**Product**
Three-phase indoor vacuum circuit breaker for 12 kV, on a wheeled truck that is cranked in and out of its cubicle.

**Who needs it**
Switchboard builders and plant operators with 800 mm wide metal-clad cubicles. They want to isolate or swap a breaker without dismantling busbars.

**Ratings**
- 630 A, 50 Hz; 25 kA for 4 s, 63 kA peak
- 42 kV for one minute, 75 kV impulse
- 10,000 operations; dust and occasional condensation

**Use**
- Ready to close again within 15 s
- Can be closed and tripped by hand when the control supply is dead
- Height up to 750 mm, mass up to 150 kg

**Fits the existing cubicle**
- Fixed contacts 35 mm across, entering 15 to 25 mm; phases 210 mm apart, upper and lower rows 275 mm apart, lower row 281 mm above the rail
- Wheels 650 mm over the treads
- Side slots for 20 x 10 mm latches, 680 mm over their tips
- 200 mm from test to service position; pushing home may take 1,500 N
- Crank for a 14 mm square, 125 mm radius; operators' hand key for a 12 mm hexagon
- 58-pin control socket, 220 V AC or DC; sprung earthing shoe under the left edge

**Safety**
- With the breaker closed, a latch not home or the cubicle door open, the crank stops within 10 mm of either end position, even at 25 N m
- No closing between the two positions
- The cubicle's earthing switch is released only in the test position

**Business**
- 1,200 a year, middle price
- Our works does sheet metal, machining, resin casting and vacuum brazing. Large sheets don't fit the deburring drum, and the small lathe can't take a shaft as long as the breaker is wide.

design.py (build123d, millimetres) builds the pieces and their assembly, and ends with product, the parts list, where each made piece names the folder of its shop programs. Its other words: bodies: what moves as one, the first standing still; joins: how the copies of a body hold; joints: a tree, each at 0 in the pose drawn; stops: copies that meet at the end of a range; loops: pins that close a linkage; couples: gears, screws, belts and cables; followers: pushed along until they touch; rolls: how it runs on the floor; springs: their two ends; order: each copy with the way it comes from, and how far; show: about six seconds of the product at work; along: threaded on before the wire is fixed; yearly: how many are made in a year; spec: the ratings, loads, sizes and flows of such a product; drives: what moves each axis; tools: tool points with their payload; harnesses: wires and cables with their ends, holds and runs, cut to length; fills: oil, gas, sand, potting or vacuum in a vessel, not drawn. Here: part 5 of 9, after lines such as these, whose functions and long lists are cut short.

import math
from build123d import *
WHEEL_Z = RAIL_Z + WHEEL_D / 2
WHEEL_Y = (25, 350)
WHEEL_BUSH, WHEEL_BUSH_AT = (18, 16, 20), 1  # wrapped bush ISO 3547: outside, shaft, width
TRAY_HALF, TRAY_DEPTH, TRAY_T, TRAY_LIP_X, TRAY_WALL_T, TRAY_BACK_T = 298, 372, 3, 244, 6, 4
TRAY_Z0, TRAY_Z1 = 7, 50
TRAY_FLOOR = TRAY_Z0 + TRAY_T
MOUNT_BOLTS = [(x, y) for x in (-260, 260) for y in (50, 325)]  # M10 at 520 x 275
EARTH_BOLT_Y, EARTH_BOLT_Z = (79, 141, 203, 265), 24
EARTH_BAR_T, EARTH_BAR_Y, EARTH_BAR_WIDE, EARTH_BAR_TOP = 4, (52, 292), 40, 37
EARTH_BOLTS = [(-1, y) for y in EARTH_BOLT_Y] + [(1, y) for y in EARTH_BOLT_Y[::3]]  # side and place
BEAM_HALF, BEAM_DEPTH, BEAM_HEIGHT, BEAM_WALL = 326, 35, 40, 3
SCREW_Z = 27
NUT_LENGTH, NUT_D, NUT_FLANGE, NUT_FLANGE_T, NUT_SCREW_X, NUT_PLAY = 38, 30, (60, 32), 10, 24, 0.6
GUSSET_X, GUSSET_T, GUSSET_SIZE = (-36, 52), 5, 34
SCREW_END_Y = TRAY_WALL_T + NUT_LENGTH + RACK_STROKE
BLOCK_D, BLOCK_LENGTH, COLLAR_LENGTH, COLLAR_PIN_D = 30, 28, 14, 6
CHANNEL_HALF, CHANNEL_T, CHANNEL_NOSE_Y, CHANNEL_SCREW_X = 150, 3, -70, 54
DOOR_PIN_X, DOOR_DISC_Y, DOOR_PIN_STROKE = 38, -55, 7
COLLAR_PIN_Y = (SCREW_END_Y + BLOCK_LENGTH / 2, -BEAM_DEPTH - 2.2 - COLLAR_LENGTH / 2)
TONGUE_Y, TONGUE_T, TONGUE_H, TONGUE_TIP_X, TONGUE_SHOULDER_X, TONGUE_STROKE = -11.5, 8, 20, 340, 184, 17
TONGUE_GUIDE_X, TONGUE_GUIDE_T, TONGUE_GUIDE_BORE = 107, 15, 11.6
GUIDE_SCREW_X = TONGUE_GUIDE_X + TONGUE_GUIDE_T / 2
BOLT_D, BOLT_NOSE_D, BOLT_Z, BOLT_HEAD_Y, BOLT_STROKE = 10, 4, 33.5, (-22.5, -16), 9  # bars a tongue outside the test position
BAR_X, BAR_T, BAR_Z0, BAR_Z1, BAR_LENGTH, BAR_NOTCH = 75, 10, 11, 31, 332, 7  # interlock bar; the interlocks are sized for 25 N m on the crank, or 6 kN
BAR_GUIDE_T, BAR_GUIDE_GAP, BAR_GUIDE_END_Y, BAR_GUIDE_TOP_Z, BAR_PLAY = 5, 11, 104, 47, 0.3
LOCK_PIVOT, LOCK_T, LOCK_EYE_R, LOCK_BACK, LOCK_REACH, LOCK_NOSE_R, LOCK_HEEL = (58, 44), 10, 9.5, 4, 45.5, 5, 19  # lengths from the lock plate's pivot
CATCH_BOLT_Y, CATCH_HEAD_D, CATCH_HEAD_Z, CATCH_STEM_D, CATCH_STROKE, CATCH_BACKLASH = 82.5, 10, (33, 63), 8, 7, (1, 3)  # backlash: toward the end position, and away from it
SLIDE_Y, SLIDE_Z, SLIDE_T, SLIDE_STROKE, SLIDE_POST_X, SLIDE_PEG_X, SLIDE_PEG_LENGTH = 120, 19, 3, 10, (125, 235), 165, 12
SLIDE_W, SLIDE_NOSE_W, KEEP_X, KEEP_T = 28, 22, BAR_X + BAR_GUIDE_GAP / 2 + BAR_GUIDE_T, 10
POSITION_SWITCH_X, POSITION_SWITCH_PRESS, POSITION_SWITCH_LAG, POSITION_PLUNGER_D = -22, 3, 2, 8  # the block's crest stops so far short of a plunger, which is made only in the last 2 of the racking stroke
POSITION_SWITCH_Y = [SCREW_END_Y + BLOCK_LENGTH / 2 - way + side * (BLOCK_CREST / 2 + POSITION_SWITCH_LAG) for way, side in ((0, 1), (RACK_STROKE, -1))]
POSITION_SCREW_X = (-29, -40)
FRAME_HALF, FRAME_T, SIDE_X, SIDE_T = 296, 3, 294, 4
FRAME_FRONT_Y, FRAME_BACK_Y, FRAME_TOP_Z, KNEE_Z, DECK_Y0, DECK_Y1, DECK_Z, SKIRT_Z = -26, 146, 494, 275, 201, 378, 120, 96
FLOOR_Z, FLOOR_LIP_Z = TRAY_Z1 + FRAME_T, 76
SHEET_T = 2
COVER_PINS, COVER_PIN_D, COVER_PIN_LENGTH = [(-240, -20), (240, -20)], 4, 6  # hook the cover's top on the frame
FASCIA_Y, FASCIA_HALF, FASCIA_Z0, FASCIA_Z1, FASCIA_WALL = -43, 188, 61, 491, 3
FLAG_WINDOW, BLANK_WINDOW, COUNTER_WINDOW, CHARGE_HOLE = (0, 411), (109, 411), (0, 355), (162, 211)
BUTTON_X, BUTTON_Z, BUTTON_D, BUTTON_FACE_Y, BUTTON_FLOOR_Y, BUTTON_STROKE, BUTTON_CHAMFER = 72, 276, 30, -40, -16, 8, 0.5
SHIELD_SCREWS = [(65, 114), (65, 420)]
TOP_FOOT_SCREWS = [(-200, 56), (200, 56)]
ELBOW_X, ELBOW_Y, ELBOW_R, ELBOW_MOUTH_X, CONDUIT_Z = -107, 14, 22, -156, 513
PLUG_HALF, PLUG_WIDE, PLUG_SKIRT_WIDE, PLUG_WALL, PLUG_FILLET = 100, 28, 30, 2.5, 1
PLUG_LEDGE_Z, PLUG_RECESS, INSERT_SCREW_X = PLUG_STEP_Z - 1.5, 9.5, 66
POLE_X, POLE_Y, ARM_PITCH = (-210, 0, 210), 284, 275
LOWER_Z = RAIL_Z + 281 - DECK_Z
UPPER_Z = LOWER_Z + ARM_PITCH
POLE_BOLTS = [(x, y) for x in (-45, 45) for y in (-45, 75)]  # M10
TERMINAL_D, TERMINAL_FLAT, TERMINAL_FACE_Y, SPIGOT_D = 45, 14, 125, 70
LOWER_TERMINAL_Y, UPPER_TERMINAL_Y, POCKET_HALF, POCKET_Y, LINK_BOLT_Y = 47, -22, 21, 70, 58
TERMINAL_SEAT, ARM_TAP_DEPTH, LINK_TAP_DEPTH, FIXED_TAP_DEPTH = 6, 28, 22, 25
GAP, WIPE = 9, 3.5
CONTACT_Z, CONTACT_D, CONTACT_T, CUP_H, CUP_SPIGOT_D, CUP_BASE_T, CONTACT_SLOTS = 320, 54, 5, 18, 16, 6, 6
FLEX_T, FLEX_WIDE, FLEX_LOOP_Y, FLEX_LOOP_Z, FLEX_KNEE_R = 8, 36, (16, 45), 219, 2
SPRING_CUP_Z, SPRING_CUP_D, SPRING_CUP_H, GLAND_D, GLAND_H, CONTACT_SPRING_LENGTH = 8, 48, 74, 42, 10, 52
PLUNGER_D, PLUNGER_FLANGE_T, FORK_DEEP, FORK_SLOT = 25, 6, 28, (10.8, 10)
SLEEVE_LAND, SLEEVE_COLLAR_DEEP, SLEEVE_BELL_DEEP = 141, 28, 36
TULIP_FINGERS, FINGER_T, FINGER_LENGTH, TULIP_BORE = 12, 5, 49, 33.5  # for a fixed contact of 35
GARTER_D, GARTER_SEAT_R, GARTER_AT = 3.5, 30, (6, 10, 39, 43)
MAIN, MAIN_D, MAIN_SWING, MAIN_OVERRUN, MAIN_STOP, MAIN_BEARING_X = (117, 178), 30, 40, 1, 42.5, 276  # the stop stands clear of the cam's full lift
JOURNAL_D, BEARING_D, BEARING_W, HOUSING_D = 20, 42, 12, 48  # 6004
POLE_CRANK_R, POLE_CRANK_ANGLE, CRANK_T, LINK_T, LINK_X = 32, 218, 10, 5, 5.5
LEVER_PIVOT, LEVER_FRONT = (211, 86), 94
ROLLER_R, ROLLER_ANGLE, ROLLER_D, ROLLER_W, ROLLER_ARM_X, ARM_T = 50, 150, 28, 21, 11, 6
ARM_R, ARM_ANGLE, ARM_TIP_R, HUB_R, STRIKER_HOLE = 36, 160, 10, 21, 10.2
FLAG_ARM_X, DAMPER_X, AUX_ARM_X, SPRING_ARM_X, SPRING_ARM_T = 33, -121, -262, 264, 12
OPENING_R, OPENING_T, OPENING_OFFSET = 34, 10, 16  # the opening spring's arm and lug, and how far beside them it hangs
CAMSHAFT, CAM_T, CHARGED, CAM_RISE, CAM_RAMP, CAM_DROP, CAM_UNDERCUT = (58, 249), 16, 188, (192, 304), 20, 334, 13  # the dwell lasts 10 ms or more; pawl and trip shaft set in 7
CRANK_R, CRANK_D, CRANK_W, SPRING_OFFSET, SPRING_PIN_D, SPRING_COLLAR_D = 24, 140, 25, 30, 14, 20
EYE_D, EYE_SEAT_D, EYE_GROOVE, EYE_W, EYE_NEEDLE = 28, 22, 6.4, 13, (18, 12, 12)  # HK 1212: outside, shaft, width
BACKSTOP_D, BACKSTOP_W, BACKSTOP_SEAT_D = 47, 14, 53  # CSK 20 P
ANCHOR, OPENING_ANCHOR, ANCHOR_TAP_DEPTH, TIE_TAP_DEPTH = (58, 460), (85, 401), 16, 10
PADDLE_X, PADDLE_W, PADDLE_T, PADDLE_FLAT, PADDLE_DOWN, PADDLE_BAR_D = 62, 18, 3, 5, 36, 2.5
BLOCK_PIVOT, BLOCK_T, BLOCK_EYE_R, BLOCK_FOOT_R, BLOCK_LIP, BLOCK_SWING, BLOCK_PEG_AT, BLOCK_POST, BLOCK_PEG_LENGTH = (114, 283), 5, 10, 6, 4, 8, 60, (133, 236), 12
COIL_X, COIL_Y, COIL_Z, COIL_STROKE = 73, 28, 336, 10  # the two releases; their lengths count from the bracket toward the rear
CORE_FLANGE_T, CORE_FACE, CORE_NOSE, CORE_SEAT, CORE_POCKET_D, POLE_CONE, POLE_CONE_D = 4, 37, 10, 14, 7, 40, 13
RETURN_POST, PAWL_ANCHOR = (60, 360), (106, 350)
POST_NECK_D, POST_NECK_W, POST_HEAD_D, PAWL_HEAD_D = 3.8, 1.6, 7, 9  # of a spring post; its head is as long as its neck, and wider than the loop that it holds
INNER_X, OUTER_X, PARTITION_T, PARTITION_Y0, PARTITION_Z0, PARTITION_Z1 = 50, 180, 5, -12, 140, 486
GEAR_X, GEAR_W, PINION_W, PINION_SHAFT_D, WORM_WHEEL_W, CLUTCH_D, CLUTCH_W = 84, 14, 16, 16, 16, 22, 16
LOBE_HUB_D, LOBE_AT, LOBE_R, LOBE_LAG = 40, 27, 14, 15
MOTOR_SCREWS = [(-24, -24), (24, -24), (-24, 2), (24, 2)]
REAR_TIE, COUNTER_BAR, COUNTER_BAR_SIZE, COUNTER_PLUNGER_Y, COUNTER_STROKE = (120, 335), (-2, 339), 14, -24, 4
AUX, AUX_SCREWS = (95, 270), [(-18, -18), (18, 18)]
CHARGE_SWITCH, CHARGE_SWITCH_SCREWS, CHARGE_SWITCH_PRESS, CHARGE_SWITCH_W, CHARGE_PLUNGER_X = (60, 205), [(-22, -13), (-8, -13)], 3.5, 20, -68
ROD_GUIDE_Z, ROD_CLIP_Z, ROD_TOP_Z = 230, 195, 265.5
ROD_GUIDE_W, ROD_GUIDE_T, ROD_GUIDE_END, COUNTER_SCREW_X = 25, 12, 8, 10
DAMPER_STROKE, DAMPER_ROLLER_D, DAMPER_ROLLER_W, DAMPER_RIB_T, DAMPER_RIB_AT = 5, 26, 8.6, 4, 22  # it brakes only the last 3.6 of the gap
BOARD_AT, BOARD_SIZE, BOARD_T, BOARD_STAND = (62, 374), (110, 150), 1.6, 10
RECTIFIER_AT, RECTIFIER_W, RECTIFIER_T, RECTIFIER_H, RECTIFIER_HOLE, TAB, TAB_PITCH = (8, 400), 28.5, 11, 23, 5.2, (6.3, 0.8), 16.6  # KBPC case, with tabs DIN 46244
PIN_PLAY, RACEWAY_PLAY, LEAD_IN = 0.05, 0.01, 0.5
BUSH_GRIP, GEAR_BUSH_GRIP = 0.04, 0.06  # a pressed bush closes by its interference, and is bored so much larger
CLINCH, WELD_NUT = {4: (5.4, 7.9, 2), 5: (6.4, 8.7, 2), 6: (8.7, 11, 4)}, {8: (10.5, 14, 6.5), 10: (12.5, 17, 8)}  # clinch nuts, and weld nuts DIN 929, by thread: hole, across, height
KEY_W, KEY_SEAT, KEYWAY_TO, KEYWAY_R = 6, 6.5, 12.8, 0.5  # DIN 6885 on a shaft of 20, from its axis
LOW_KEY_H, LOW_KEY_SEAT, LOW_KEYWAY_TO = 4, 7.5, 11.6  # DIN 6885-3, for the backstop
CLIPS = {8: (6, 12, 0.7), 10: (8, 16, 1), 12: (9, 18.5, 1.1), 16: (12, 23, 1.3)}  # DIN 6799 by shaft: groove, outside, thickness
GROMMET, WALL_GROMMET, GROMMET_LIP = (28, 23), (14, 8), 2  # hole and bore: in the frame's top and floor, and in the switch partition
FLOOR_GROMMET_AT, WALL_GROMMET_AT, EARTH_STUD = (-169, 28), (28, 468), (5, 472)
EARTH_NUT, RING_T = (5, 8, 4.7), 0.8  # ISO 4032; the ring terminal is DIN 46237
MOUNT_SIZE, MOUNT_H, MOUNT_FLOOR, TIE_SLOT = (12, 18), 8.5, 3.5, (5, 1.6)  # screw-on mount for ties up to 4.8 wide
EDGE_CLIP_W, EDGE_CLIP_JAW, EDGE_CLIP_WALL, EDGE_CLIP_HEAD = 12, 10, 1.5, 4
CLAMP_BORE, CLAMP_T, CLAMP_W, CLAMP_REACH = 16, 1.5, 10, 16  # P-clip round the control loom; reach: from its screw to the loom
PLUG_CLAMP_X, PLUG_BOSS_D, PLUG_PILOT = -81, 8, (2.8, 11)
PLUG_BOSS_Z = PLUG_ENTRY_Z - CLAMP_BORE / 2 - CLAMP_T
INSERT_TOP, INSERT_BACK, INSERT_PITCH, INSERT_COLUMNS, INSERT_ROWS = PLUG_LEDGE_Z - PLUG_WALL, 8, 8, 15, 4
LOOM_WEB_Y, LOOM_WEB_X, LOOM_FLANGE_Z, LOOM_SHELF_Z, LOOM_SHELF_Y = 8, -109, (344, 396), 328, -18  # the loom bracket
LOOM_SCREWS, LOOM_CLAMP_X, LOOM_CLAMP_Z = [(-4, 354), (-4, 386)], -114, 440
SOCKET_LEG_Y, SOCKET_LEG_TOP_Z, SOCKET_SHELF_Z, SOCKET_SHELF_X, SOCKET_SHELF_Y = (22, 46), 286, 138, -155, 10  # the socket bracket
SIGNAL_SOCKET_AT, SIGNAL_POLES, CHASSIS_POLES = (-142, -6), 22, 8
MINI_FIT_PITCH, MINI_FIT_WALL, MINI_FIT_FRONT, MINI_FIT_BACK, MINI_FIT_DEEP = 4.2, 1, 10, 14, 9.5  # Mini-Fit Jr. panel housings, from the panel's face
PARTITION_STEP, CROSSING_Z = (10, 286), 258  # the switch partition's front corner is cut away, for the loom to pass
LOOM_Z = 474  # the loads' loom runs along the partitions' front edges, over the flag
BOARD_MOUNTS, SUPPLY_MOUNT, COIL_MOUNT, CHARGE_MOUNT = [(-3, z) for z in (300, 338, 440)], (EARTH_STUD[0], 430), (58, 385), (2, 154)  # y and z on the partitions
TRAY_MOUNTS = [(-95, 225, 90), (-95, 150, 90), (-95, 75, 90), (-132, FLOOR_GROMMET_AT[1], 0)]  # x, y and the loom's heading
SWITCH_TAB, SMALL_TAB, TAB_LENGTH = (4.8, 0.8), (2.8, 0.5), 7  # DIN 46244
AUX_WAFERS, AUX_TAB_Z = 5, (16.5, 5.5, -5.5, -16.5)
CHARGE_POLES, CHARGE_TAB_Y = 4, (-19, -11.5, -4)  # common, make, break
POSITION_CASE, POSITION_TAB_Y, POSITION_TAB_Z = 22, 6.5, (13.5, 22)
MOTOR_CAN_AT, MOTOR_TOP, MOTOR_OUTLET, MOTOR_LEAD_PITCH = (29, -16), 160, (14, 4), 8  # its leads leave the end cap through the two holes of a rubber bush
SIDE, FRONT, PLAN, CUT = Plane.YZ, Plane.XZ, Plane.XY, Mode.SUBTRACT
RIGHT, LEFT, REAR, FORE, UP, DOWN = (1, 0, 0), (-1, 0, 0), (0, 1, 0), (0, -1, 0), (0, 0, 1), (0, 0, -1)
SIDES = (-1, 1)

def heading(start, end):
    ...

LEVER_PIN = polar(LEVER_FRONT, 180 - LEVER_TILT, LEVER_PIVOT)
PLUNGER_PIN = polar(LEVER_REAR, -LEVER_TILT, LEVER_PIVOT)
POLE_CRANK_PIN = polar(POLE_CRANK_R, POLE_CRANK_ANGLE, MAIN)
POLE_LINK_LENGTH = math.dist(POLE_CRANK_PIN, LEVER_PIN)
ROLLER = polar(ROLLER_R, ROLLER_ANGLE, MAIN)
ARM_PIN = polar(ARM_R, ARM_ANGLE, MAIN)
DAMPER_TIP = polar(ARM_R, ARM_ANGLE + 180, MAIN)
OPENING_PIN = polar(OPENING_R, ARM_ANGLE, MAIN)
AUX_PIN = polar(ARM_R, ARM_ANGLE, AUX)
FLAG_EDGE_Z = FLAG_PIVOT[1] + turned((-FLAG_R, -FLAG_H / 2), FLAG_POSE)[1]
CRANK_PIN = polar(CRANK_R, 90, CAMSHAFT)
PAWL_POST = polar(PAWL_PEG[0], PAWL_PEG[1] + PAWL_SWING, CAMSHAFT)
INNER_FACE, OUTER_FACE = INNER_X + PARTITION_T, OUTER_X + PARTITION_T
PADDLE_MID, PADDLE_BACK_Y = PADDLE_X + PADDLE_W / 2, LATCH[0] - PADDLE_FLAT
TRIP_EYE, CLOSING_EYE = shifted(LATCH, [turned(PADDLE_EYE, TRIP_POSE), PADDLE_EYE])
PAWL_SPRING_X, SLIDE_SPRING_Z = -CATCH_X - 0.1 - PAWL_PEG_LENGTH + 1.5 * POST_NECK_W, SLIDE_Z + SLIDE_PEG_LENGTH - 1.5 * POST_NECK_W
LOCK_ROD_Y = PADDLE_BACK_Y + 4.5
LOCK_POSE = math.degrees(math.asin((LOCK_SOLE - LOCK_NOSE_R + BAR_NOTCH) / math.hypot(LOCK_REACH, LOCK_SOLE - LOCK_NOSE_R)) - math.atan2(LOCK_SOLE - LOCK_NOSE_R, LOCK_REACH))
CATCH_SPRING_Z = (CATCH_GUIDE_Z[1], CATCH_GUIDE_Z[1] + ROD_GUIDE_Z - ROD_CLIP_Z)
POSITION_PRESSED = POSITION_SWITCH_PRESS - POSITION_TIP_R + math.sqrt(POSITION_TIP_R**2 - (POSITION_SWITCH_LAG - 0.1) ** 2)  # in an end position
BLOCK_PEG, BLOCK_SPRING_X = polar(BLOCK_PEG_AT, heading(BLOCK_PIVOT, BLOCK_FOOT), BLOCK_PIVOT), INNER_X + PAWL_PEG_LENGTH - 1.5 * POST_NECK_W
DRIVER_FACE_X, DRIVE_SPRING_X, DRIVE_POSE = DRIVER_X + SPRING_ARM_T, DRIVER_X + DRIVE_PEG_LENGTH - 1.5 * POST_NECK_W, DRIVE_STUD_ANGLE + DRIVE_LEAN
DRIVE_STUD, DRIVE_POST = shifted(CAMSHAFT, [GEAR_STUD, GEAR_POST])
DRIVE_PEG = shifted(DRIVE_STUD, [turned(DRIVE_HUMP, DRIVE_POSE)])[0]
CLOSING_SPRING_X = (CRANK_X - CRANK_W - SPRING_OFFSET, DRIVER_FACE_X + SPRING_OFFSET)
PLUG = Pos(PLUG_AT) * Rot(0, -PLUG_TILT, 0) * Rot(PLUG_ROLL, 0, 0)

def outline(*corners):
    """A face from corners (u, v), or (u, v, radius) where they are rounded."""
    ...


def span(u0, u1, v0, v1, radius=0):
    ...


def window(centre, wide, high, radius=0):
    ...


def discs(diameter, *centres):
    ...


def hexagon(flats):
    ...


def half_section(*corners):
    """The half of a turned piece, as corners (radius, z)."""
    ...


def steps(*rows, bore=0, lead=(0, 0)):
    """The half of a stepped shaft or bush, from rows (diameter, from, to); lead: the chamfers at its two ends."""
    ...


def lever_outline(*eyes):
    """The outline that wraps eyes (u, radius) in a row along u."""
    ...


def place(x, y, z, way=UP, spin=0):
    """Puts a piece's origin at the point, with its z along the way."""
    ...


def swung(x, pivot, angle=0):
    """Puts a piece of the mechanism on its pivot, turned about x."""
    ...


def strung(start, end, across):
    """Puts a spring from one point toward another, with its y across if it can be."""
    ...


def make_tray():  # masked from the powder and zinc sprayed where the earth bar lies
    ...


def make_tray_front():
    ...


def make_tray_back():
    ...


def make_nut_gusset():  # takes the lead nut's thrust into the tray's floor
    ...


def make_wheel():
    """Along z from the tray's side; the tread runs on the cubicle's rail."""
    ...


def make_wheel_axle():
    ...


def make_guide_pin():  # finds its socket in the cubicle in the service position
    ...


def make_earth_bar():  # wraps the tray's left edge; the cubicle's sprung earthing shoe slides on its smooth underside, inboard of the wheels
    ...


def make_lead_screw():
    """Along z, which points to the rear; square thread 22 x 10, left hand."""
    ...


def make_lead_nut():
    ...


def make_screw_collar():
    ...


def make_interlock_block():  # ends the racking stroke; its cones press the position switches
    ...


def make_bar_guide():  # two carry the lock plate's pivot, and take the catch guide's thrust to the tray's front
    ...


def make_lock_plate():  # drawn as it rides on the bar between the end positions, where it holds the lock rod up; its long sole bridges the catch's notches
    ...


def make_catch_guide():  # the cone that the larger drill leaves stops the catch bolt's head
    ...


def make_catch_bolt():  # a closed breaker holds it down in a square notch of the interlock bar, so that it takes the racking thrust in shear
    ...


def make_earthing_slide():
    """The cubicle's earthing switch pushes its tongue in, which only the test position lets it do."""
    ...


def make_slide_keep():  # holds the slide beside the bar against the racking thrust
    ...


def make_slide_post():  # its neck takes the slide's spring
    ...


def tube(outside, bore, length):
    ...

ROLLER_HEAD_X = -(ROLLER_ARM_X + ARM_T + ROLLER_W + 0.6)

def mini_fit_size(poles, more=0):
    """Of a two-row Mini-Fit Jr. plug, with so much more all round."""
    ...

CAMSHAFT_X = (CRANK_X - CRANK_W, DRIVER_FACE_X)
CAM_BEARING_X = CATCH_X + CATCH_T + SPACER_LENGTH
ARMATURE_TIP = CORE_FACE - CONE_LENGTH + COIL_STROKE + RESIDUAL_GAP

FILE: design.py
# ================================================================ coil springs
HOOKED = {  # wire, outside, active coils, and the middle and diameter of the pin in each hook
    "Closing spring": (6, 42, 19.5, (CRANK_PIN, EYE_SEAT_D), (ANCHOR, SPRING_PIN_D)),  # the two store 64 J
    "Opening spring": (5, 28, 30, (OPENING_PIN, SPRING_PIN_D), (OPENING_ANCHOR, SPRING_PIN_D)),  # holds it open with 19 N m, against 9.5 from the air on the bellows
    "Pawl spring": (1.5, 11, 33, (PAWL_POST, POST_NECK_D), (PAWL_ANCHOR, POST_NECK_D)),  # 3.5 to 1.9 N m: the pawl keeps up with the roller
    "Return spring": (0.7, 8, 42, (CLOSING_EYE, PADDLE_BAR_D), (RETURN_POST, POST_NECK_D)),
    "Trip return spring": (0.8, 7, 44, (TRIP_EYE, PADDLE_BAR_D), (RETURN_POST, POST_NECK_D)),
    "Drive pawl spring": (0.7, 8, 32, (DRIVE_PEG, POST_NECK_D), (DRIVE_POST, POST_NECK_D)),
    "Block spring": (0.8, 8, 22, (BLOCK_PEG, POST_NECK_D), (BLOCK_POST, POST_NECK_D)),
    "Slide spring": (0.8, 8, 44, ((SLIDE_PEG_X, SLIDE_Y), POST_NECK_D), ((SLIDE_POST_X[1], SLIDE_Y), POST_NECK_D)),
}
SPRINGS = {  # wire, outside, active coils, free length, fitted length, ends
    **{name: (wire, outside, coils, round(coils * wire + 2 * (outside - wire), 1), math.dist(one, other) + (d + other_d) / 2 + wire, "hooks") for name, (wire, outside, coils, (one, d), (other, other_d)) in HOOKED.items()},
    "Contact spring": (7, 38, 3, 57, CONTACT_SPRING_LENGTH, "closed"),
    "Button spring": (1, 18, 4, 32, BUTTON_FLOOR_Y - BUTTON_FACE_Y - 3, "closed"),
    "Tongue spring": (1.4, 15, 14, 80, TONGUE_SHOULDER_X - TONGUE_GUIDE_X - TONGUE_GUIDE_T, "closed"),
    "Door pin spring": (1, 10.6, 5, 24, -BEAM_DEPTH - CHANNEL_T - DOOR_DISC_Y, "closed"),
    "Rod spring": (0.9, 11, 10, 48, ROD_GUIDE_Z - ROD_CLIP_Z, "closed"),
    "Bolt spring": (0.7, 9, 6, 23, BEAM_DEPTH - BEAM_WALL + BOLT_HEAD_Y[0], "closed"),
    "Armature spring": (0.5, 6.4, 12, 30, ARMATURE_TIP - CORE_SEAT, "closed"),
}


def coil_spring(name):
    """The coils as a tube; hooks lie in the xz plane, and are drawn as far as the middle of their wire."""
    wire, outside, _, _, fitted, ends = SPRINGS[name]
    if ends == "closed":
        return tube(outside, outside - 2 * wire, fitted)
    radius = (outside - wire) / 2
    with BuildPart() as spring:
        revolve(steps((outside, 2 * radius, fitted - 2 * radius), bore=outside - 2 * wire), Axis.Z)
        for middle, way in ((radius, 1), (fitted - radius, -1)):
            leg = PLAN.offset(middle) * discs(0.98 * wire, (-radius, 0))
            extrude(leg, amount=way * radius)
            revolve(leg, Axis((0, 0, middle), (0, -way, 0)), 180)
        extrude(discs(2 * outside), amount=fitted, mode=Mode.INTERSECT)
    return spring.part


def make_closing_spring():
    return coil_spring("Closing spring")


def make_opening_spring():
    return coil_spring("Opening spring")


def make_contact_spring():
    return coil_spring("Contact spring")


def make_pawl_spring():
    return coil_spring("Pawl spring")


def make_drive_pawl_spring():
    return coil_spring("Drive pawl spring")


def make_block_spring():
    return coil_spring("Block spring")


def make_return_spring():
    return coil_spring("Return spring")


def make_trip_return_spring():
    return coil_spring("Trip return spring")


def make_button_spring():
    return coil_spring("Button spring")


def make_tongue_spring():
    return coil_spring("Tongue spring")


def make_door_pin_spring():
    return coil_spring("Door pin spring")


def make_rod_spring():
    return coil_spring("Rod spring")


def make_bolt_spring():
    return coil_spring("Bolt spring")


def make_armature_spring():
    return coil_spring("Armature spring")


def make_slide_spring():
    return coil_spring("Slide spring")


# ================================================================ standard parts
HEXAGONS = {4: (7, 2.8), 5: (8, 3.5), 6: (10, 4), 8: (13, 5.3), 10: (16, 6.4)}  # across flats, head height
WASHERS = {5: (5.3, 10, 1), 6: (6.4, 12, 1.6), 8: (8.4, 16, 1.6), 10: (10.5, 20, 2), 12: (13, 24, 2.5)}
LARGE_WASHER = (24, 8.4, 2)  # ISO 7093, M8
CONICAL = {6: (10, 6.4, 1), 8: (13, 8.4, 1.2), 10: (16, 10.5, 1.5), 12: (18, 13, 1.5)}  # ribbed conical washers, pressed flat: outside, bore, thickness


def cap_screw(d, length):  # ISO 4762
    head = {3: 5.5, 4: 7, 5: 8.5, 6: 10, 8: 13, 10: 16, 12: 18}[d]
    with BuildPart() as screw:
        revolve(steps((d, -length, 0), (head, 0, d)), Axis.Z)
        extrude(PLAN.offset(d) * hexagon(0.8 * d), amount=-0.55 * d, mode=CUT)
    return screw.part


def hex_bolt(d, length):  # ISO 4017
    with BuildPart() as bolt:
        extrude(discs(d), amount=-length)
        extrude(hexagon(HEXAGONS[d][0]), amount=HEXAGONS[d][1])
    return bolt.part


def pan_screw(d, length):  # ISO 7045, and tapping screws of 3.5
    head, high = {3: (5.6, 2.4), 3.5: (6.6, 2.9), 4: (8, 3.1), 5: (9.5, 3.7), 6: (12, 4.6)}[d]
    with BuildPart() as screw:
        revolve(half_section((0, -length), (d / 2, -length), (d / 2, 0), (head / 2, 0), (head / 2, high, 0.6 * high), (0, high)), Axis.Z)
        for wide, long in ((0.2 * d, d), (d, 0.2 * d)):
            extrude(PLAN.offset(high) * window((0, 0), wide, long), amount=-0.5 * high, mode=CUT)
    return screw.part


def button_screw(d, length):  # ISO 7380
    head, high = {4: (7.6, 2.2), 5: (9.5, 2.75), 8: (14, 4.4)}[d]
    with BuildPart() as screw:
        revolve(half_section((0, -length), (d / 2, -length), (d / 2, 0), (head / 2, 0), (head / 2, high, 0.85 * high), (0, high)), Axis.Z)
        extrude(PLAN.offset(high) * hexagon(0.6 * d), amount=-0.6 * high, mode=CUT)
    return screw.part


def countersunk_screw():  # for plastics, 3.5 x 12
    with BuildPart() as screw:
        revolve(half_section((0, -12), (1.75, -12), (1.75, -1.75), (3.5, 0), (0, 0)), Axis.Z)
    return screw.part


def set_screw(d, length):  # ISO 4026
    with BuildPart() as screw:
        extrude(discs(d), amount=-length)
        extrude(hexagon(d / 2), amount=-d / 2, mode=CUT)
    return screw.part


def hex_nut(d, flats, height):
    with BuildPart() as nut:
        extrude(hexagon(flats), amount=height)
        extrude(discs(d), amount=height, mode=CUT)
    return nut.part


def washer(d):  # ISO 7089
    bore, outside, thickness = WASHERS[d]
    return tube(outside, bore, thickness)


def clip(shaft):  # DIN 6799
    groove, outside, thickness = CLIPS[shaft]
    with BuildPart() as ring:
        revolve(steps((outside, 0, thickness), bore=groove), Axis.Z)
        extrude(span(0, outside, -0.42 * groove, 0.42 * groove), amount=thickness, mode=CUT)
    return ring.part


def circlip(groove, outside, thickness):  # DIN 471
    eyes = [(outside / 2 - 1, side * 4.2) for side in SIDES]
    with BuildPart() as ring:
        with BuildSketch():
            add([discs(outside), discs(6, *eyes)])
            add([discs(groove), discs(2.5, *eyes), span(0, outside, -1, 1)], mode=CUT)
        extrude(amount=thickness)
    return ring.part


def grooved_pin(d, length):  # ISO 8740, as driven in
    with BuildPart() as pin:
        extrude(discs(d + 0.08), amount=length)
    return pin.part


def dowel_pin(d, length):  # ISO 2338
    with BuildPart() as pin:
        revolve(steps((d, 0, length), lead=(0.4, 0.4)), Axis.Z)
    return pin.part


def spring_post(length, head=POST_HEAD_D):  # as driven in; the middle of its neck is z = 0
    with BuildPart() as post:
        revolve(steps((6.08, 1.5 * POST_NECK_W - length, -POST_NECK_W / 2), (POST_NECK_D, -POST_NECK_W / 2, POST_NECK_W / 2), (head, POST_NECK_W / 2, 1.5 * POST_NECK_W)), Axis.Z)
    return post.part


def parallel_key(length):  # DIN 6885 A, 6 x 6
    with BuildPart() as key:
        extrude(PLAN.offset(-KEY_SEAT) * window((0, 0), length, KEY_W, KEY_W / 2), amount=-KEY_W)
        chamfer(key.edges().group_by(Axis.Z)[0], 0.4)
    return key.part


def low_key():  # DIN 6885-3 B, 6 x 4
    with BuildPart() as key:
        extrude(PLAN.offset(-LOW_KEY_SEAT) * window((0, 0), BACKSTOP_W, KEY_W), amount=-LOW_KEY_H)
    return key.part


def backstop_inner_ring():
    with BuildPart() as ring:
        with BuildSketch(SIDE):
            add(discs(29))
            add([discs(JOURNAL_D), span(-KEY_W / 2, KEY_W / 2, -LOW_KEYWAY_TO, 0)], mode=CUT)
        extrude(amount=BACKSTOP_W / 2, both=True)
    return ring.part


def garter_spring():
    with BuildPart() as ring:
        Torus(GARTER_SEAT_R + GARTER_D / 2 - 0.3, GARTER_D / 2)
    return ring.part


def standoff():
    with BuildPart() as post:
        extrude(hexagon(5.5), amount=BOARD_STAND)
        extrude(discs(3), amount=-PARTITION_T)
        extrude(PLAN.offset(BOARD_STAND) * discs(3), amount=-7, mode=CUT)
    return post.part


def clinch_nut(d):
    hole, across, high = CLINCH[d]
    with BuildPart() as nut:
        revolve(steps((hole, -0.9, 0), (across, 0, high), bore=d), Axis.Z)
    return nut.part


def clinch_pin():  # as pressed in
    with BuildPart() as pin:
        revolve(steps((COVER_PIN_D + 0.1, 0, SHEET_T), (COVER_PIN_D, SHEET_T, COVER_PIN_LENGTH), lead=(0, LEAD_IN)), Axis.Z)
    return pin.part


def cable_clip():
    """Grips a partition's front edge, which is y = 0; a tie through its head holds a loom that crosses the edge."""
    jaw, half = PARTITION_T / 2, EDGE_CLIP_W / 2
    with BuildPart() as clip_on:
        extrude(span(-jaw - EDGE_CLIP_WALL, jaw + EDGE_CLIP_WALL, -EDGE_CLIP_HEAD, EDGE_CLIP_JAW, 0.8), amount=half, both=True)
        extrude(span(-jaw, jaw, 0, EDGE_CLIP_JAW), amount=half, both=True, mode=CUT)
        extrude(window((0, -EDGE_CLIP_HEAD / 2), *TIE_SLOT), amount=half, both=True, mode=CUT)
    return clip_on.part


def tie_mount():
    """The loom lies along x on top; its tie passes over the screw's head."""
    with BuildPart() as mount:
        extrude(window((0, 0), *MOUNT_SIZE, 2), amount=MOUNT_H)
        with Locations((0, 0, MOUNT_H)):
            CounterBoreHole(2.25, 4.2, MOUNT_H - MOUNT_FLOOR)
        extrude(FRONT * window((0, MOUNT_H - 2), *TIE_SLOT), amount=MOUNT_SIZE[1], both=True, mode=CUT)
    return mount.part


def loom_clamp():
    """A P-clip, closed: its screw stands at the origin, and the loom runs along y."""
    eye = (CLAMP_REACH, CLAMP_BORE / 2 + CLAMP_T)
    with BuildPart() as clamp:
        with BuildSketch(FRONT):
            add([discs(CLAMP_BORE + 2 * CLAMP_T, eye), span(-CLAMP_W / 2, CLAMP_REACH, 0, 2 * CLAMP_T)])
            add(discs(CLAMP_BORE, eye), mode=CUT)
        extrude(amount=CLAMP_W / 2, both=True)
        extrude(discs(4.3), amount=2 * CLAMP_T, mode=CUT)
    return clamp.part


def grommet(hole, bore, sheet):
    """The sheet lies on z = 0, and the smaller lip is pushed through it."""
    rim, barb, low, high = hole / 2 + GROMMET_LIP, (hole + GROMMET_LIP) / 2, -GROMMET_LIP, sheet + GROMMET_LIP
    with BuildPart() as ring:
        revolve(half_section((bore / 2, low, 1.5), (hole / 2, low), (barb, 0), (hole / 2, 0), (hole / 2, sheet), (rim, sheet), (rim, high, 1), (bore / 2, high, 1.5)), Axis.Z)
    return ring.part


def panel_socket(poles):
    """Mini-Fit Jr. housing for male contacts, with its rows along x. It is pushed through the panel from the wires' side up to its shoulders, and its ears snap over the face, z = 0."""
    long, wide = mini_fit_size(poles, MINI_FIT_WALL)
    with BuildPart() as housing:
        extrude(PLAN.offset(-MINI_FIT_BACK) * window((0, 0), long, wide), amount=MINI_FIT_BACK + MINI_FIT_FRONT)
        extrude(PLAN.offset(-SHEET_T) * window((0, 0), long + 6, wide), amount=-1.5)
        for side in SIDES:
            extrude(FRONT * outline((side * long / 2, 0), (side * (long / 2 + 0.7), 0), (side * long / 2, 5)), amount=3, both=True)
        extrude(PLAN.offset(MINI_FIT_FRONT) * window((0, 0), *mini_fit_size(poles, 0.1)), amount=-MINI_FIT_DEEP, mode=CUT)
    return housing.part


# ================================================================ bought units
def tabs(size, places):
    """The sections of flat quick-connect tabs."""
    with BuildSketch() as sketch:
        with Locations(*places):
            Rectangle(*size)
    return sketch.sketch


def motor_case():
    """Worm gear motor: the output's axis is x from the mounting face; the motor stands on top."""
    with BuildPart() as case:
        extrude(SIDE * span(-32, 32, -32, 32, 6), amount=54)
        extrude(SIDE * span(-46, 14, 10, 44, 6), amount=58)
        with Locations((*MOTOR_CAN_AT, MOTOR_TOP)):
            Cylinder(28, 116, align=(Align.CENTER, Align.CENTER, Align.MAX))
        fillet(case.edges().group_by(Axis.Z)[-1], 6)
        extrude(PLAN.offset(MOTOR_TOP) * discs(MOTOR_OUTLET[0], MOTOR_CAN_AT), amount=MOTOR_OUTLET[1])
        extrude(SIDE * discs(30.2), amount=44, mode=CUT)
        extrude(SIDE * discs(6, *MOTOR_SCREWS), amount=14, mode=CUT)
    return case.part


def motor_hub():
    with BuildPart() as hub:
        revolve(half_section((CLUTCH_D / 2 - 0.015, 0), (15, 0), (15, 41.9), (0, 41.9), (0, 28), (CLUTCH_D / 2 - 0.015, 28)), Axis.Z)
    return hub.part


def switch_plunger(diameter, length):
    """Its round tip is at z = 0; the collar at its foot keeps it in its case."""
    with BuildPart() as plunger:
        revolve(half_section((0, -length), (diameter / 2 + 1, -length), (diameter / 2 + 1, 2 - length), (diameter / 2, 2 - length), (diameter / 2, 0, diameter / 2 - 0.1), (0, 0)), Axis.Z)
    return plunger.part


def plunger_room(diameter, length, pressed, stroke):
    """The room for that plunger, as drawn pressed in so far."""
    return steps((diameter + 2.1, pressed - stroke - length, pressed + 2 - length), (diameter + 0.1, pressed + 2 - length, 0))


POSITION_TABS = {f"{contact}{end}": (side * POSITION_TAB_Y, z) for contact, z in enumerate(POSITION_TAB_Z, 1) for end, side in zip((3, 4), SIDES)}

def position_switch_case():
    """Its face is x = 0, its underside z = 0."""
    room = revolve(plunger_room(POSITION_PLUNGER_D, 20, 0, POSITION_SWITCH_PRESS + 1), Axis.Z, mode=Mode.PRIVATE)
    with BuildPart() as case:
        extrude(span(-46, 0, -11, 11, 2), amount=6)
        extrude(span(-POSITION_CASE, 0, -11, 11, 2), amount=26)
        extrude(SIDE.offset(-POSITION_CASE) * tabs(SWITCH_TAB[::-1], POSITION_TABS.values()), amount=-TAB_LENGTH)
        extrude(discs(4.5, *[(x, 0) for x in POSITION_SCREW_X]), amount=6, mode=CUT)
        add(place(-BLOCK_D / 2 + POSITION_SWITCH_PRESS - POSITION_SWITCH_X, 0, SCREW_Z - TRAY_FLOOR, RIGHT) * room, mode=CUT)
    return case.part


CHARGE_TABS = {f"{k + 1}{end}": (-(k + 0.5) * CHARGE_SWITCH_W / CHARGE_POLES, y) for k in range(CHARGE_POLES) for end, y in zip((1, 4, 2), CHARGE_TAB_Y)}
CHARGE_SWITCH_H = 17


def charge_switch_case():
    room = revolve(plunger_room(5, 12, 0, CHARGE_SWITCH_PRESS + 1), Axis.Z, mode=Mode.PRIVATE)
    with BuildPart() as case:
        extrude(SIDE * span(-26, 5, -CHARGE_SWITCH_H, 0, 1), amount=-CHARGE_SWITCH_W)
        extrude(PLAN.offset(-CHARGE_SWITCH_H) * tabs(SMALL_TAB[::-1], CHARGE_TABS.values()), amount=-TAB_LENGTH)
        add(Pos(CHARGE_PLUNGER_X + INNER_FACE, 0, CHARGE_TIP_Z - CHARGE_SWITCH[1]) * room, mode=CUT)
        extrude(SIDE * discs(3.2, *CHARGE_SWITCH_SCREWS), amount=-CHARGE_SWITCH_W, mode=CUT)
    return case.part


CHARGE_TIP_Z = CAMSHAFT[1] - LOBE_AT - LOBE_R + CHARGE_SWITCH_PRESS
COUNTER_FOOT_Z = COUNTER_BAR[1] + COUNTER_BAR_SIZE / 2


def counter_case():
    room = revolve(plunger_room(7, 16, COUNTER_STROKE, COUNTER_STROKE + 1), Axis.Z, mode=Mode.PRIVATE)
    with BuildPart() as case:
        extrude(PLAN.offset(COUNTER_FOOT_Z) * span(-16, 16, FASCIA_Y + 5, 8, 1), amount=18)
        extrude(FRONT.offset(-FASCIA_Y - 5) * window(COUNTER_WINDOW, 20, 8), amount=-1, mode=CUT)
        add(Pos(0, COUNTER_PLUNGER_Y, FLAG_EDGE_Z) * room, mode=CUT)
        extrude(PLAN.offset(COUNTER_FOOT_Z) * discs(3, (-COUNTER_SCREW_X, COUNTER_BAR[0]), (COUNTER_SCREW_X, COUNTER_BAR[0])), amount=8, mode=CUT)
    return case.part


AUX_LENGTH, AUX_SIZE = 60, 50
AUX_MARKS = [(13, 14, 11, 12), (21, 22, 23, 24), (33, 34, 31, 32), (41, 42, 43, 44), (53, 54, 51, 52)]  # of each wafer's tabs, from the top: 1 and 2 break, 3 and 4 make
AUX_TABS = {str(mark): (-(k + 0.5) * AUX_LENGTH / AUX_WAFERS, z) for k, marks in enumerate(AUX_MARKS) for mark, z in zip(marks, AUX_TAB_Z)}


def aux_case():
    with BuildPart() as case:
        extrude(SIDE * window((0, 0), AUX_SIZE, AUX_SIZE, 4), amount=-AUX_LENGTH)
        extrude(FRONT.offset(AUX_SIZE / 2) * tabs(SWITCH_TAB, AUX_TABS.values()), amount=TAB_LENGTH)
        for k in range(1, AUX_WAFERS):
            with BuildSketch(SIDE.offset(-k * AUX_LENGTH / AUX_WAFERS)):
                Rectangle(60, 60)
                Rectangle(46, 46, mode=CUT)
            extrude(amount=0.5, both=True, mode=CUT)
        extrude(SIDE.offset(-AUX_LENGTH) * discs(10.1), amount=30, mode=CUT)
        extrude(SIDE * discs(4, *AUX_SCREWS), amount=-9, mode=CUT)
    return case.part


def aux_rotor():
    with BuildPart() as rotor:
        extrude(SIDE * lever_outline((0, 10), (ARM_R, 8)), amount=ARM_T)
        extrude(SIDE * discs(10), amount=-AUX_ARM_X - OUTER_FACE - AUX_LENGTH + 29.9)
        extrude(SIDE * discs(8, (ARM_R, 0)), amount=ARM_T, mode=CUT)
    return rotor.part


DAMPER_TOP = DAMPER_TIP[1] - DAMPER_ROLLER_D / 2 - FLOOR_Z


def damper_case():
    with BuildPart() as case:
        revolve(half_section((0, 14), (4, 14), (4, 0), (17, 0), (17, DAMPER_TOP - 6, 2), (6.05, DAMPER_TOP - 6), (6.05, DAMPER_TOP - 30), (12.05, DAMPER_TOP - 30), (12.05, DAMPER_TOP - 60), (0, DAMPER_TOP - 60)), Axis.Z)
    return case.part


def damper_rod():
    piston = DAMPER_TOP - 30 - DAMPER_STROKE
    with BuildPart() as rod:
        revolve(steps((24, piston - 10, piston), (12, piston, DAMPER_TOP - 6), (22, DAMPER_TOP - 6, DAMPER_TOP)), Axis.Z)
    return rod.part


def rectifier():
    with BuildPart() as bridge:
        extrude(window((0, 0), RECTIFIER_W, RECTIFIER_W, 2), amount=RECTIFIER_T)
        with BuildSketch():
            with GridLocations(TAB_PITCH, TAB_PITCH, 2, 2):
                Rectangle(*TAB)
        extrude(amount=RECTIFIER_H)
        extrude(discs(RECTIFIER_HOLE), amount=RECTIFIER_T, mode=CUT)
    return bridge.part


INSERT_PINS = [(INSERT_PITCH * (k - (INSERT_COLUMNS - 1) / 2), INSERT_PITCH * (row - (INSERT_ROWS - 1) / 2)) for k in range(INSERT_COLUMNS) for row in range(INSERT_ROWS) if row or 0 < k < INSERT_COLUMNS - 1]  # from pin 1 on


def plug_insert():
    top = INSERT_TOP
    with BuildPart() as insert:
        extrude(PLAN.offset(top) * window((0, 0), 144, 40, 3), amount=-16)
        extrude(PLAN.offset(top) * window((0, 0), 118, 28, 2), amount=INSERT_BACK)
        extrude(PLAN.offset(top) * discs(3, *[(side * INSERT_SCREW_X, 0) for side in SIDES]), amount=-8, mode=CUT)
        extrude(PLAN.offset(top - 16) * discs(3, *INSERT_PINS), amount=8, mode=CUT)
    return insert.part


# ================================================================ where the repeated things stand
POLES = [Pos(x, POLE_Y, DECK_Z) for x in POLE_X]
POLE_BOLT_SEATS = [place(u, v, -FRAME_T, DOWN) for u, v in POLE_BOLTS]
TERMINAL_SCREW_SEAT, LINK_SCREW_SEAT = Pos(0, 0, UPPER_Z + TERMINAL_SEAT), place(0, LINK_BOLT_Y, LOWER_Z - TERMINAL_FLAT - FLEX_T, DOWN)
ARM_ENDS = [(x, POLE_Y + TERMINAL_FACE_Y, DECK_Z + z) for z in (LOWER_Z, UPPER_Z) for x in POLE_X]
ARMS = [place(*at, REAR) for at in ARM_ENDS]
SLEEVES = [arm * (Pos(0, 0, SLEEVE_LAND) * Rot(180, 0, 0) if x and z > DECK_Z + LOWER_Z else Pos()) for arm, (x, _, z) in zip(ARMS, ARM_ENDS)]  # the outer upper ones have their collar to the rear
FINGER_ANGLES = [360 * k / TULIP_FINGERS for k in range(TULIP_FINGERS)]
WHEELS = [(side * TRAY_HALF, y, WHEEL_Z, (side, 0, 0)) for side in SIDES for y in WHEEL_Y]
LINK_PINS = [(x, *at) for at in (POLE_CRANK_PIN, LEVER_PIN, LEVER_PIVOT, PLUNGER_PIN) for x in POLE_X] + [(BAR_X, *LOCK_PIVOT), (DAMPER_X, *DAMPER_TIP)]
ARM_PINS = [(FLAG_ARM_X + ARM_T + 3.6, *ARM_PIN, RIGHT), (AUX_ARM_X - 0.1, *ARM_PIN, LEFT), (AUX_ARM_X - 0.1, *AUX_PIN, LEFT)]
CRANK_PINS = [place(x, *CRANK_PIN, way) for x, way in zip(CAMSHAFT_X, (LEFT, RIGHT))]
SPRING_EYES = [pin * Pos(0, 0, SPRING_OFFSET) for pin in CRANK_PINS]
POLE_LINKS = [swung(x, POLE_CRANK_PIN, heading(POLE_CRANK_PIN, LEVER_PIN) - 90) * Pos(0, 0, POLE_LINK_LENGTH / 2) for x in POLE_X]  # their middles, with z toward the lever
LINK_ENDS = [link * Rot(turn, 0, 0) * Pos(0, 0, -POLE_LINK_LENGTH / 2) for link in POLE_LINKS for turn in (0, 180)]
SPRING_PINS = [(SPRING_ARM_X, *OPENING_PIN, LEFT), (SPRING_ARM_X, *OPENING_ANCHOR, LEFT)]
STRIKER_ARMS = [swung(BAR_X, MAIN, ARM_ANGLE)] + [swung(DAMPER_X - side * (LINK_X + LINK_T - ARM_T / 2), MAIN, ARM_ANGLE) * Rot(0, 0, 180) for side in SIDES]
ROLLERS = [place(x, *ROLLER, RIGHT) for x in (ROLLER_HEAD_X + 0.3, -ROLLER_W / 2)]
COILS, RELEASES = [place(side * COIL_X, COIL_Y, COIL_Z, REAR) for side in SIDES], ((1, "trip coil", -1), (2, "closing coil", 1))
PLUG_SIDES = [PLUG * place(0, side * (PLUG_SKIRT_WIDE + 0.3), 0, (0, side, 0)) for side in SIDES]
BOARD = Plane((-OUTER_FACE - BOARD_STAND, *BOARD_AT), x_dir=FORE, z_dir=LEFT).location
OPENING_X, PLUNGER_TOP = SPRING_ARM_X - OPENING_OFFSET, DECK_Z + SPRING_CUP_Z + GLAND_H + PLUNGER_FLANGE_T


def hooked(name, level):
    """The middles of a spring's two pins, which stand along x at this level, or along z for the slide."""
    return [(*pin, level) if name == "Slide spring" else (level, *pin) for pin, _ in HOOKED[name][3:]]


SPRING_ENDS = {
    **{f"Closing spring-{k + 1}": ("camshaft", "truck", *hooked("Closing spring", x)) for k, x in enumerate(CLOSING_SPRING_X)},
    "Opening spring-1": ("main shaft", "truck", *hooked("Opening spring", OPENING_X)),
    **{f"Contact spring-{k + 1}": (f"plunger {k + 1}", f"contact {k + 1}", (x, POLE_Y, PLUNGER_TOP), (x, POLE_Y, PLUNGER_TOP + CONTACT_SPRING_LENGTH)) for k, x in enumerate(POLE_X)},
    "Pawl spring-1": ("pawl", "truck", *hooked("Pawl spring", PAWL_SPRING_X)),
    "Drive pawl spring-1": ("drive pawl", "charging gear", *hooked("Drive pawl spring", DRIVE_SPRING_X)),
    "Block spring-1": ("closing block", "truck", *hooked("Block spring", BLOCK_SPRING_X)),
    "Trip return spring-1": ("trip shaft", "truck", *hooked("Trip return spring", -PADDLE_MID)),
    "Return spring-1": ("closing shaft", "truck", *hooked("Return spring", PADDLE_MID)),
    **{f"Button spring-{k + 1}": ("truck", f"{what} button", (side * BUTTON_X, BUTTON_FLOOR_Y, BUTTON_Z), (side * BUTTON_X, BUTTON_FACE_Y + 3, BUTTON_Z)) for k, (side, what) in enumerate(zip(SIDES, ("trip", "close")))},
    **{f"Tongue spring-{k + 1}": ("beam", f"{what} tongue", (side * (TONGUE_GUIDE_X + TONGUE_GUIDE_T), TONGUE_Y, SCREW_Z), (side * TONGUE_SHOULDER_X, TONGUE_Y, SCREW_Z)) for k, (side, what) in enumerate(zip(SIDES, ("left", "right")))},
    **{f"Bolt spring-{k + 1}": ("beam", f"{what} bolt", (side * GUIDE_SCREW_X, BEAM_WALL - BEAM_DEPTH, BOLT_Z), (side * GUIDE_SCREW_X, BOLT_HEAD_Y[0], BOLT_Z)) for k, (side, what) in enumerate(zip(SIDES, ("left", "right")))},
    **{f"Armature spring-{k}": ("truck", body, *[(side * COIL_X, COIL_Y + seat, COIL_Z) for seat in (CORE_SEAT, ARMATURE_TIP)]) for k, body, side in RELEASES},
    "Door pin spring-1": ("beam", "door pin", (DOOR_PIN_X, -BEAM_DEPTH - CHANNEL_T, SCREW_Z), (DOOR_PIN_X, DOOR_DISC_Y, SCREW_Z)),
    "Rod spring-1": ("lock rod", "truck", (BAR_X, LOCK_ROD_Y, ROD_CLIP_Z), (BAR_X, LOCK_ROD_Y, ROD_GUIDE_Z)),
    "Rod spring-2": ("truck", "catch bolt", *[(BAR_X, CATCH_BOLT_Y, z) for z in CATCH_SPRING_Z]),
    "Slide spring-1": ("earthing slide", "truck", *hooked("Slide spring", SLIDE_SPRING_Z)),
}


def spring_places(name):
    """A hook reaches round the far side of its pin."""
    beyond = (HOOKED[name][0] + HOOKED[name][3][1]) / 2 if name in HOOKED else 0
    return [strung(*ends[2:], UP if name == "Slide spring" else RIGHT) * Pos(0, 0, -beyond) for copy, ends in SPRING_ENDS.items() if copy.rpartition("-")[0] == name]


def over_washer(d):
    return Pos(0, 0, CONICAL[d][2])


def at_all(places, piece):
    return [where * piece for where in places]


def in_poles(piece, *places):
    return [pole * where * piece for where in places or [Pos()] for pole in POLES]


def outward(x, centres, lift=0):
    """Places on the outer faces of a pair of plates at -x and +x."""
    return [place(side * (x + lift), *at, (side, 0, 0)) for side in SIDES for at in centres]


def inward(x, centres):
    return [place(side * x, y, z, (-side, 0, 0)) for side in SIDES for y, z in centres]


RECTIFIERS = outward(INNER_FACE, [RECTIFIER_AT]) + [place(OUTER_FACE, *RECTIFIER_AT, RIGHT)]  # of trip coil, closing coil and motor
GROMMETS = [Pos(*FLOOR_GROMMET_AT, TRAY_Z1), Pos(ELBOW_X, ELBOW_Y, FRAME_TOP_Z - FRAME_T)]
TIE_MOUNTS = [*[place(x, y, TRAY_FLOOR, UP, turn) for x, y, turn in TRAY_MOUNTS], *[place(-OUTER_FACE, *at, LEFT, 90) for at in BOARD_MOUNTS], place(-OUTER_X, *SUPPLY_MOUNT, RIGHT, 90),
              place(-INNER_FACE, *CHARGE_MOUNT, LEFT), *outward(INNER_FACE, [COIL_MOUNT])]
CABLE_CLIPS = [*[Pos(x + PARTITION_T / 2, PARTITION_Y0, LOOM_Z) for x in (-INNER_FACE, INNER_X, OUTER_X, -OUTER_FACE)], Pos(PARTITION_T / 2 - OUTER_FACE, PARTITION_STEP[0], CROSSING_Z)]
LOOM_CLAMPS = [place(LOOM_CLAMP_X - CLAMP_REACH, LOOM_WEB_Y, LOOM_CLAMP_Z, FORE), PLUG * place(PLUG_CLAMP_X, CLAMP_REACH, PLUG_BOSS_Z, UP, -90)]
SIGNAL_SOCKET, CHASSIS_SOCKET = Pos(*SIGNAL_SOCKET_AT, LOOM_SHELF_Z + SHEET_T), place(*FLOOR_GROMMET_AT, SOCKET_SHELF_Z, DOWN, 90)
RING_X = WASHERS[5][2] + EARTH_NUT[2] - OUTER_X
STUD_SEATS = [place(x, *EARTH_STUD, RIGHT) for x in (-OUTER_X, RING_X + RING_T)]  # one nut locks the earth stud, the other holds the ring terminal
EARTH_SEATS = [place(side * (TRAY_HALF + EARTH_BAR_T * (side < 0)), y, EARTH_BOLT_Z, (side, 0, 0)) for side, y in EARTH_BOLTS]
EARTH_NUT_SEATS = [place(side * (TRAY_HALF - TRAY_T), y, EARTH_BOLT_Z, (-side, 0, 0)) for side, y in EARTH_BOLTS]
SHIELD_SEATS = outward(SIDE_X + SHEET_T, SHIELD_SCREWS) + [Pos(x, y, FRAME_TOP_Z + SHEET_T) for x, y in TOP_FOOT_SCREWS]


if __name__ == "__main__":
    flipped, moving_face, bearing_rings = Rot(180, 0, 0), CONTACT_Z - GAP, (tube(BEARING_D, 27.6, BEARING_W), tube(27, JOURNAL_D, BEARING_W))
    bearings = outward(MAIN_BEARING_X, [MAIN]) + [place(CAM_BEARING_X, *CAMSHAFT, RIGHT)]
    clip_8 = CLIPS[8][2]
    assembly = Compound(children=[
        # chassis
        make_tray(),  # Tray-1
        make_tray_front(),  # Tray front-1
        Pos(0, TRAY_DEPTH - TRAY_BACK_T, 0) * make_tray_back(),  # Tray back-1
        *at_all([Pos(x, TRAY_WALL_T, TRAY_FLOOR) for x in GUSSET_X], make_nut_gusset()),  # Nut gusset
        *at_all([place(x, y, TRAY_Z1 - TRAY_T, DOWN) for x, y in MOUNT_BOLTS], hex_nut(10, *WELD_NUT[10][1:])),  # Weld nut
        *at_all([place(*at) for at in WHEELS], make_wheel()),  # Wheel
        *at_all([place(*at) * Pos(0, 0, WHEEL_BUSH_AT) for at in WHEELS], tube(WHEEL_BUSH[0] + BUSH_GRIP, *WHEEL_BUSH[1:])),  # Wheel bush
        *at_all([place(*at) for at in WHEELS], make_wheel_axle()),  # Wheel axle
        *at_all([place(x - way[0] * TRAY_T, y, z, (-way[0], 0, 0)) for x, y, z, way in WHEELS] + [place(0, TRAY_DEPTH - TRAY_BACK_T, SCREW_Z, FORE)], hex_nut(10, 16, 8.4)),  # Axle nut
        place(0, TRAY_DEPTH, SCREW_Z, REAR) * make_guide_pin(),  # Guide pin-1
        make_earth_bar(),  # Earth bar-1
        *at_all(EARTH_SEATS, washer(6)),  # Earth washer
        *at_all(EARTH_NUT_SEATS, tube(*CONICAL[6])),  # Earth nut washer
        *at_all([seat * over_washer(6) for seat in EARTH_NUT_SEATS], hex_nut(6, 10, 5.2)),  # Earth nut
        *at_all([seat * Pos(0, 0, WASHERS[6][2]) for seat in EARTH_SEATS], hex_bolt(6, 20)),  # Earth bolt
        *at_all([Pos(x, SLIDE_Y, TRAY_FLOOR) for x in SLIDE_POST_X], make_slide_post()),  # Slide post
        Pos(0, 0, SLIDE_Z) * make_earthing_slide(),  # Earthing slide-1
        Pos(KEEP_X, SLIDE_Y, 0) * make_slide_keep(),  # Slide keep-1
        Pos(SLIDE_PEG_X, SLIDE_Y, SLIDE_SPRING_Z) * spring_post(SLIDE_PEG_LENGTH),  # Slide peg-1
        *at_all([Pos(x, SLIDE_Y, SLIDE_Z + SLIDE_T + 0.3) for x in SLIDE_POST_X], clip(8)),  # Slide clip
        *at_all(spring_places("Slide spring"), make_slide_spring()),  # Slide spring
        *at_all([Pos(POSITION_SWITCH_X, y, TRAY_FLOOR) for y in POSITION_SWITCH_Y], position_switch_case()),  # Position switch

        *at_all([place(POSITION_SWITCH_PRESS - pressed - BLOCK_D / 2, y, SCREW_Z, RIGHT) for y, pressed in zip(POSITION_SWITCH_Y, (POSITION_PRESSED, 0))], switch_plunger(POSITION_PLUNGER_D, 20)),  # Position plunger
        *at_all([Pos(POSITION_SWITCH_X + x, y, TRAY_FLOOR + 6) for y in POSITION_SWITCH_Y for x in POSITION_SCREW_X], cap_screw(4, 10)),  # Position switch screw
        *at_all([Pos(BAR_X + side * (BAR_GUIDE_GAP + BAR_GUIDE_T) / 2, 0, 0) for side in SIDES], make_bar_guide()),  # Bar guide
        Pos(BAR_X, CATCH_BOLT_Y, 0) * make_catch_guide(),  # Catch guide-1
        Pos(BAR_X, CATCH_BOLT_Y, 0) * make_catch_bolt(),  # Catch bolt-1
        swung(BAR_X, LOCK_PIVOT, LOCK_POSE) * make_lock_plate(),  # Lock plate-1
        place(0, 0, SCREW_Z, REAR) * make_lead_nut(),  # Lead nut-1
        *at_all([place(side * NUT_SCREW_X, TRAY_WALL_T + NUT_FLANGE_T, SCREW_Z, REAR) for side in SIDES], cap_screw(6, 16)),  # Nut screw
        place(0, 0, SCREW_Z, REAR) * make_lead_screw(),  # Lead screw-1
        place(0, SCREW_END_Y, SCREW_Z, REAR) * make_interlock_block(),  # Interlock block-1
        place(0, COLLAR_PIN_Y[1] - COLLAR_LENGTH / 2, SCREW_Z, REAR, 90) * make_screw_collar(),  # Screw collar-1
        *at_all([place(0, y, SCREW_Z, way) * Pos(0, 0, -13) for y, way in zip(COLLAR_PIN_Y, (UP, RIGHT))], grooved_pin(COLLAR_PIN_D, 26)),  # Collar pin
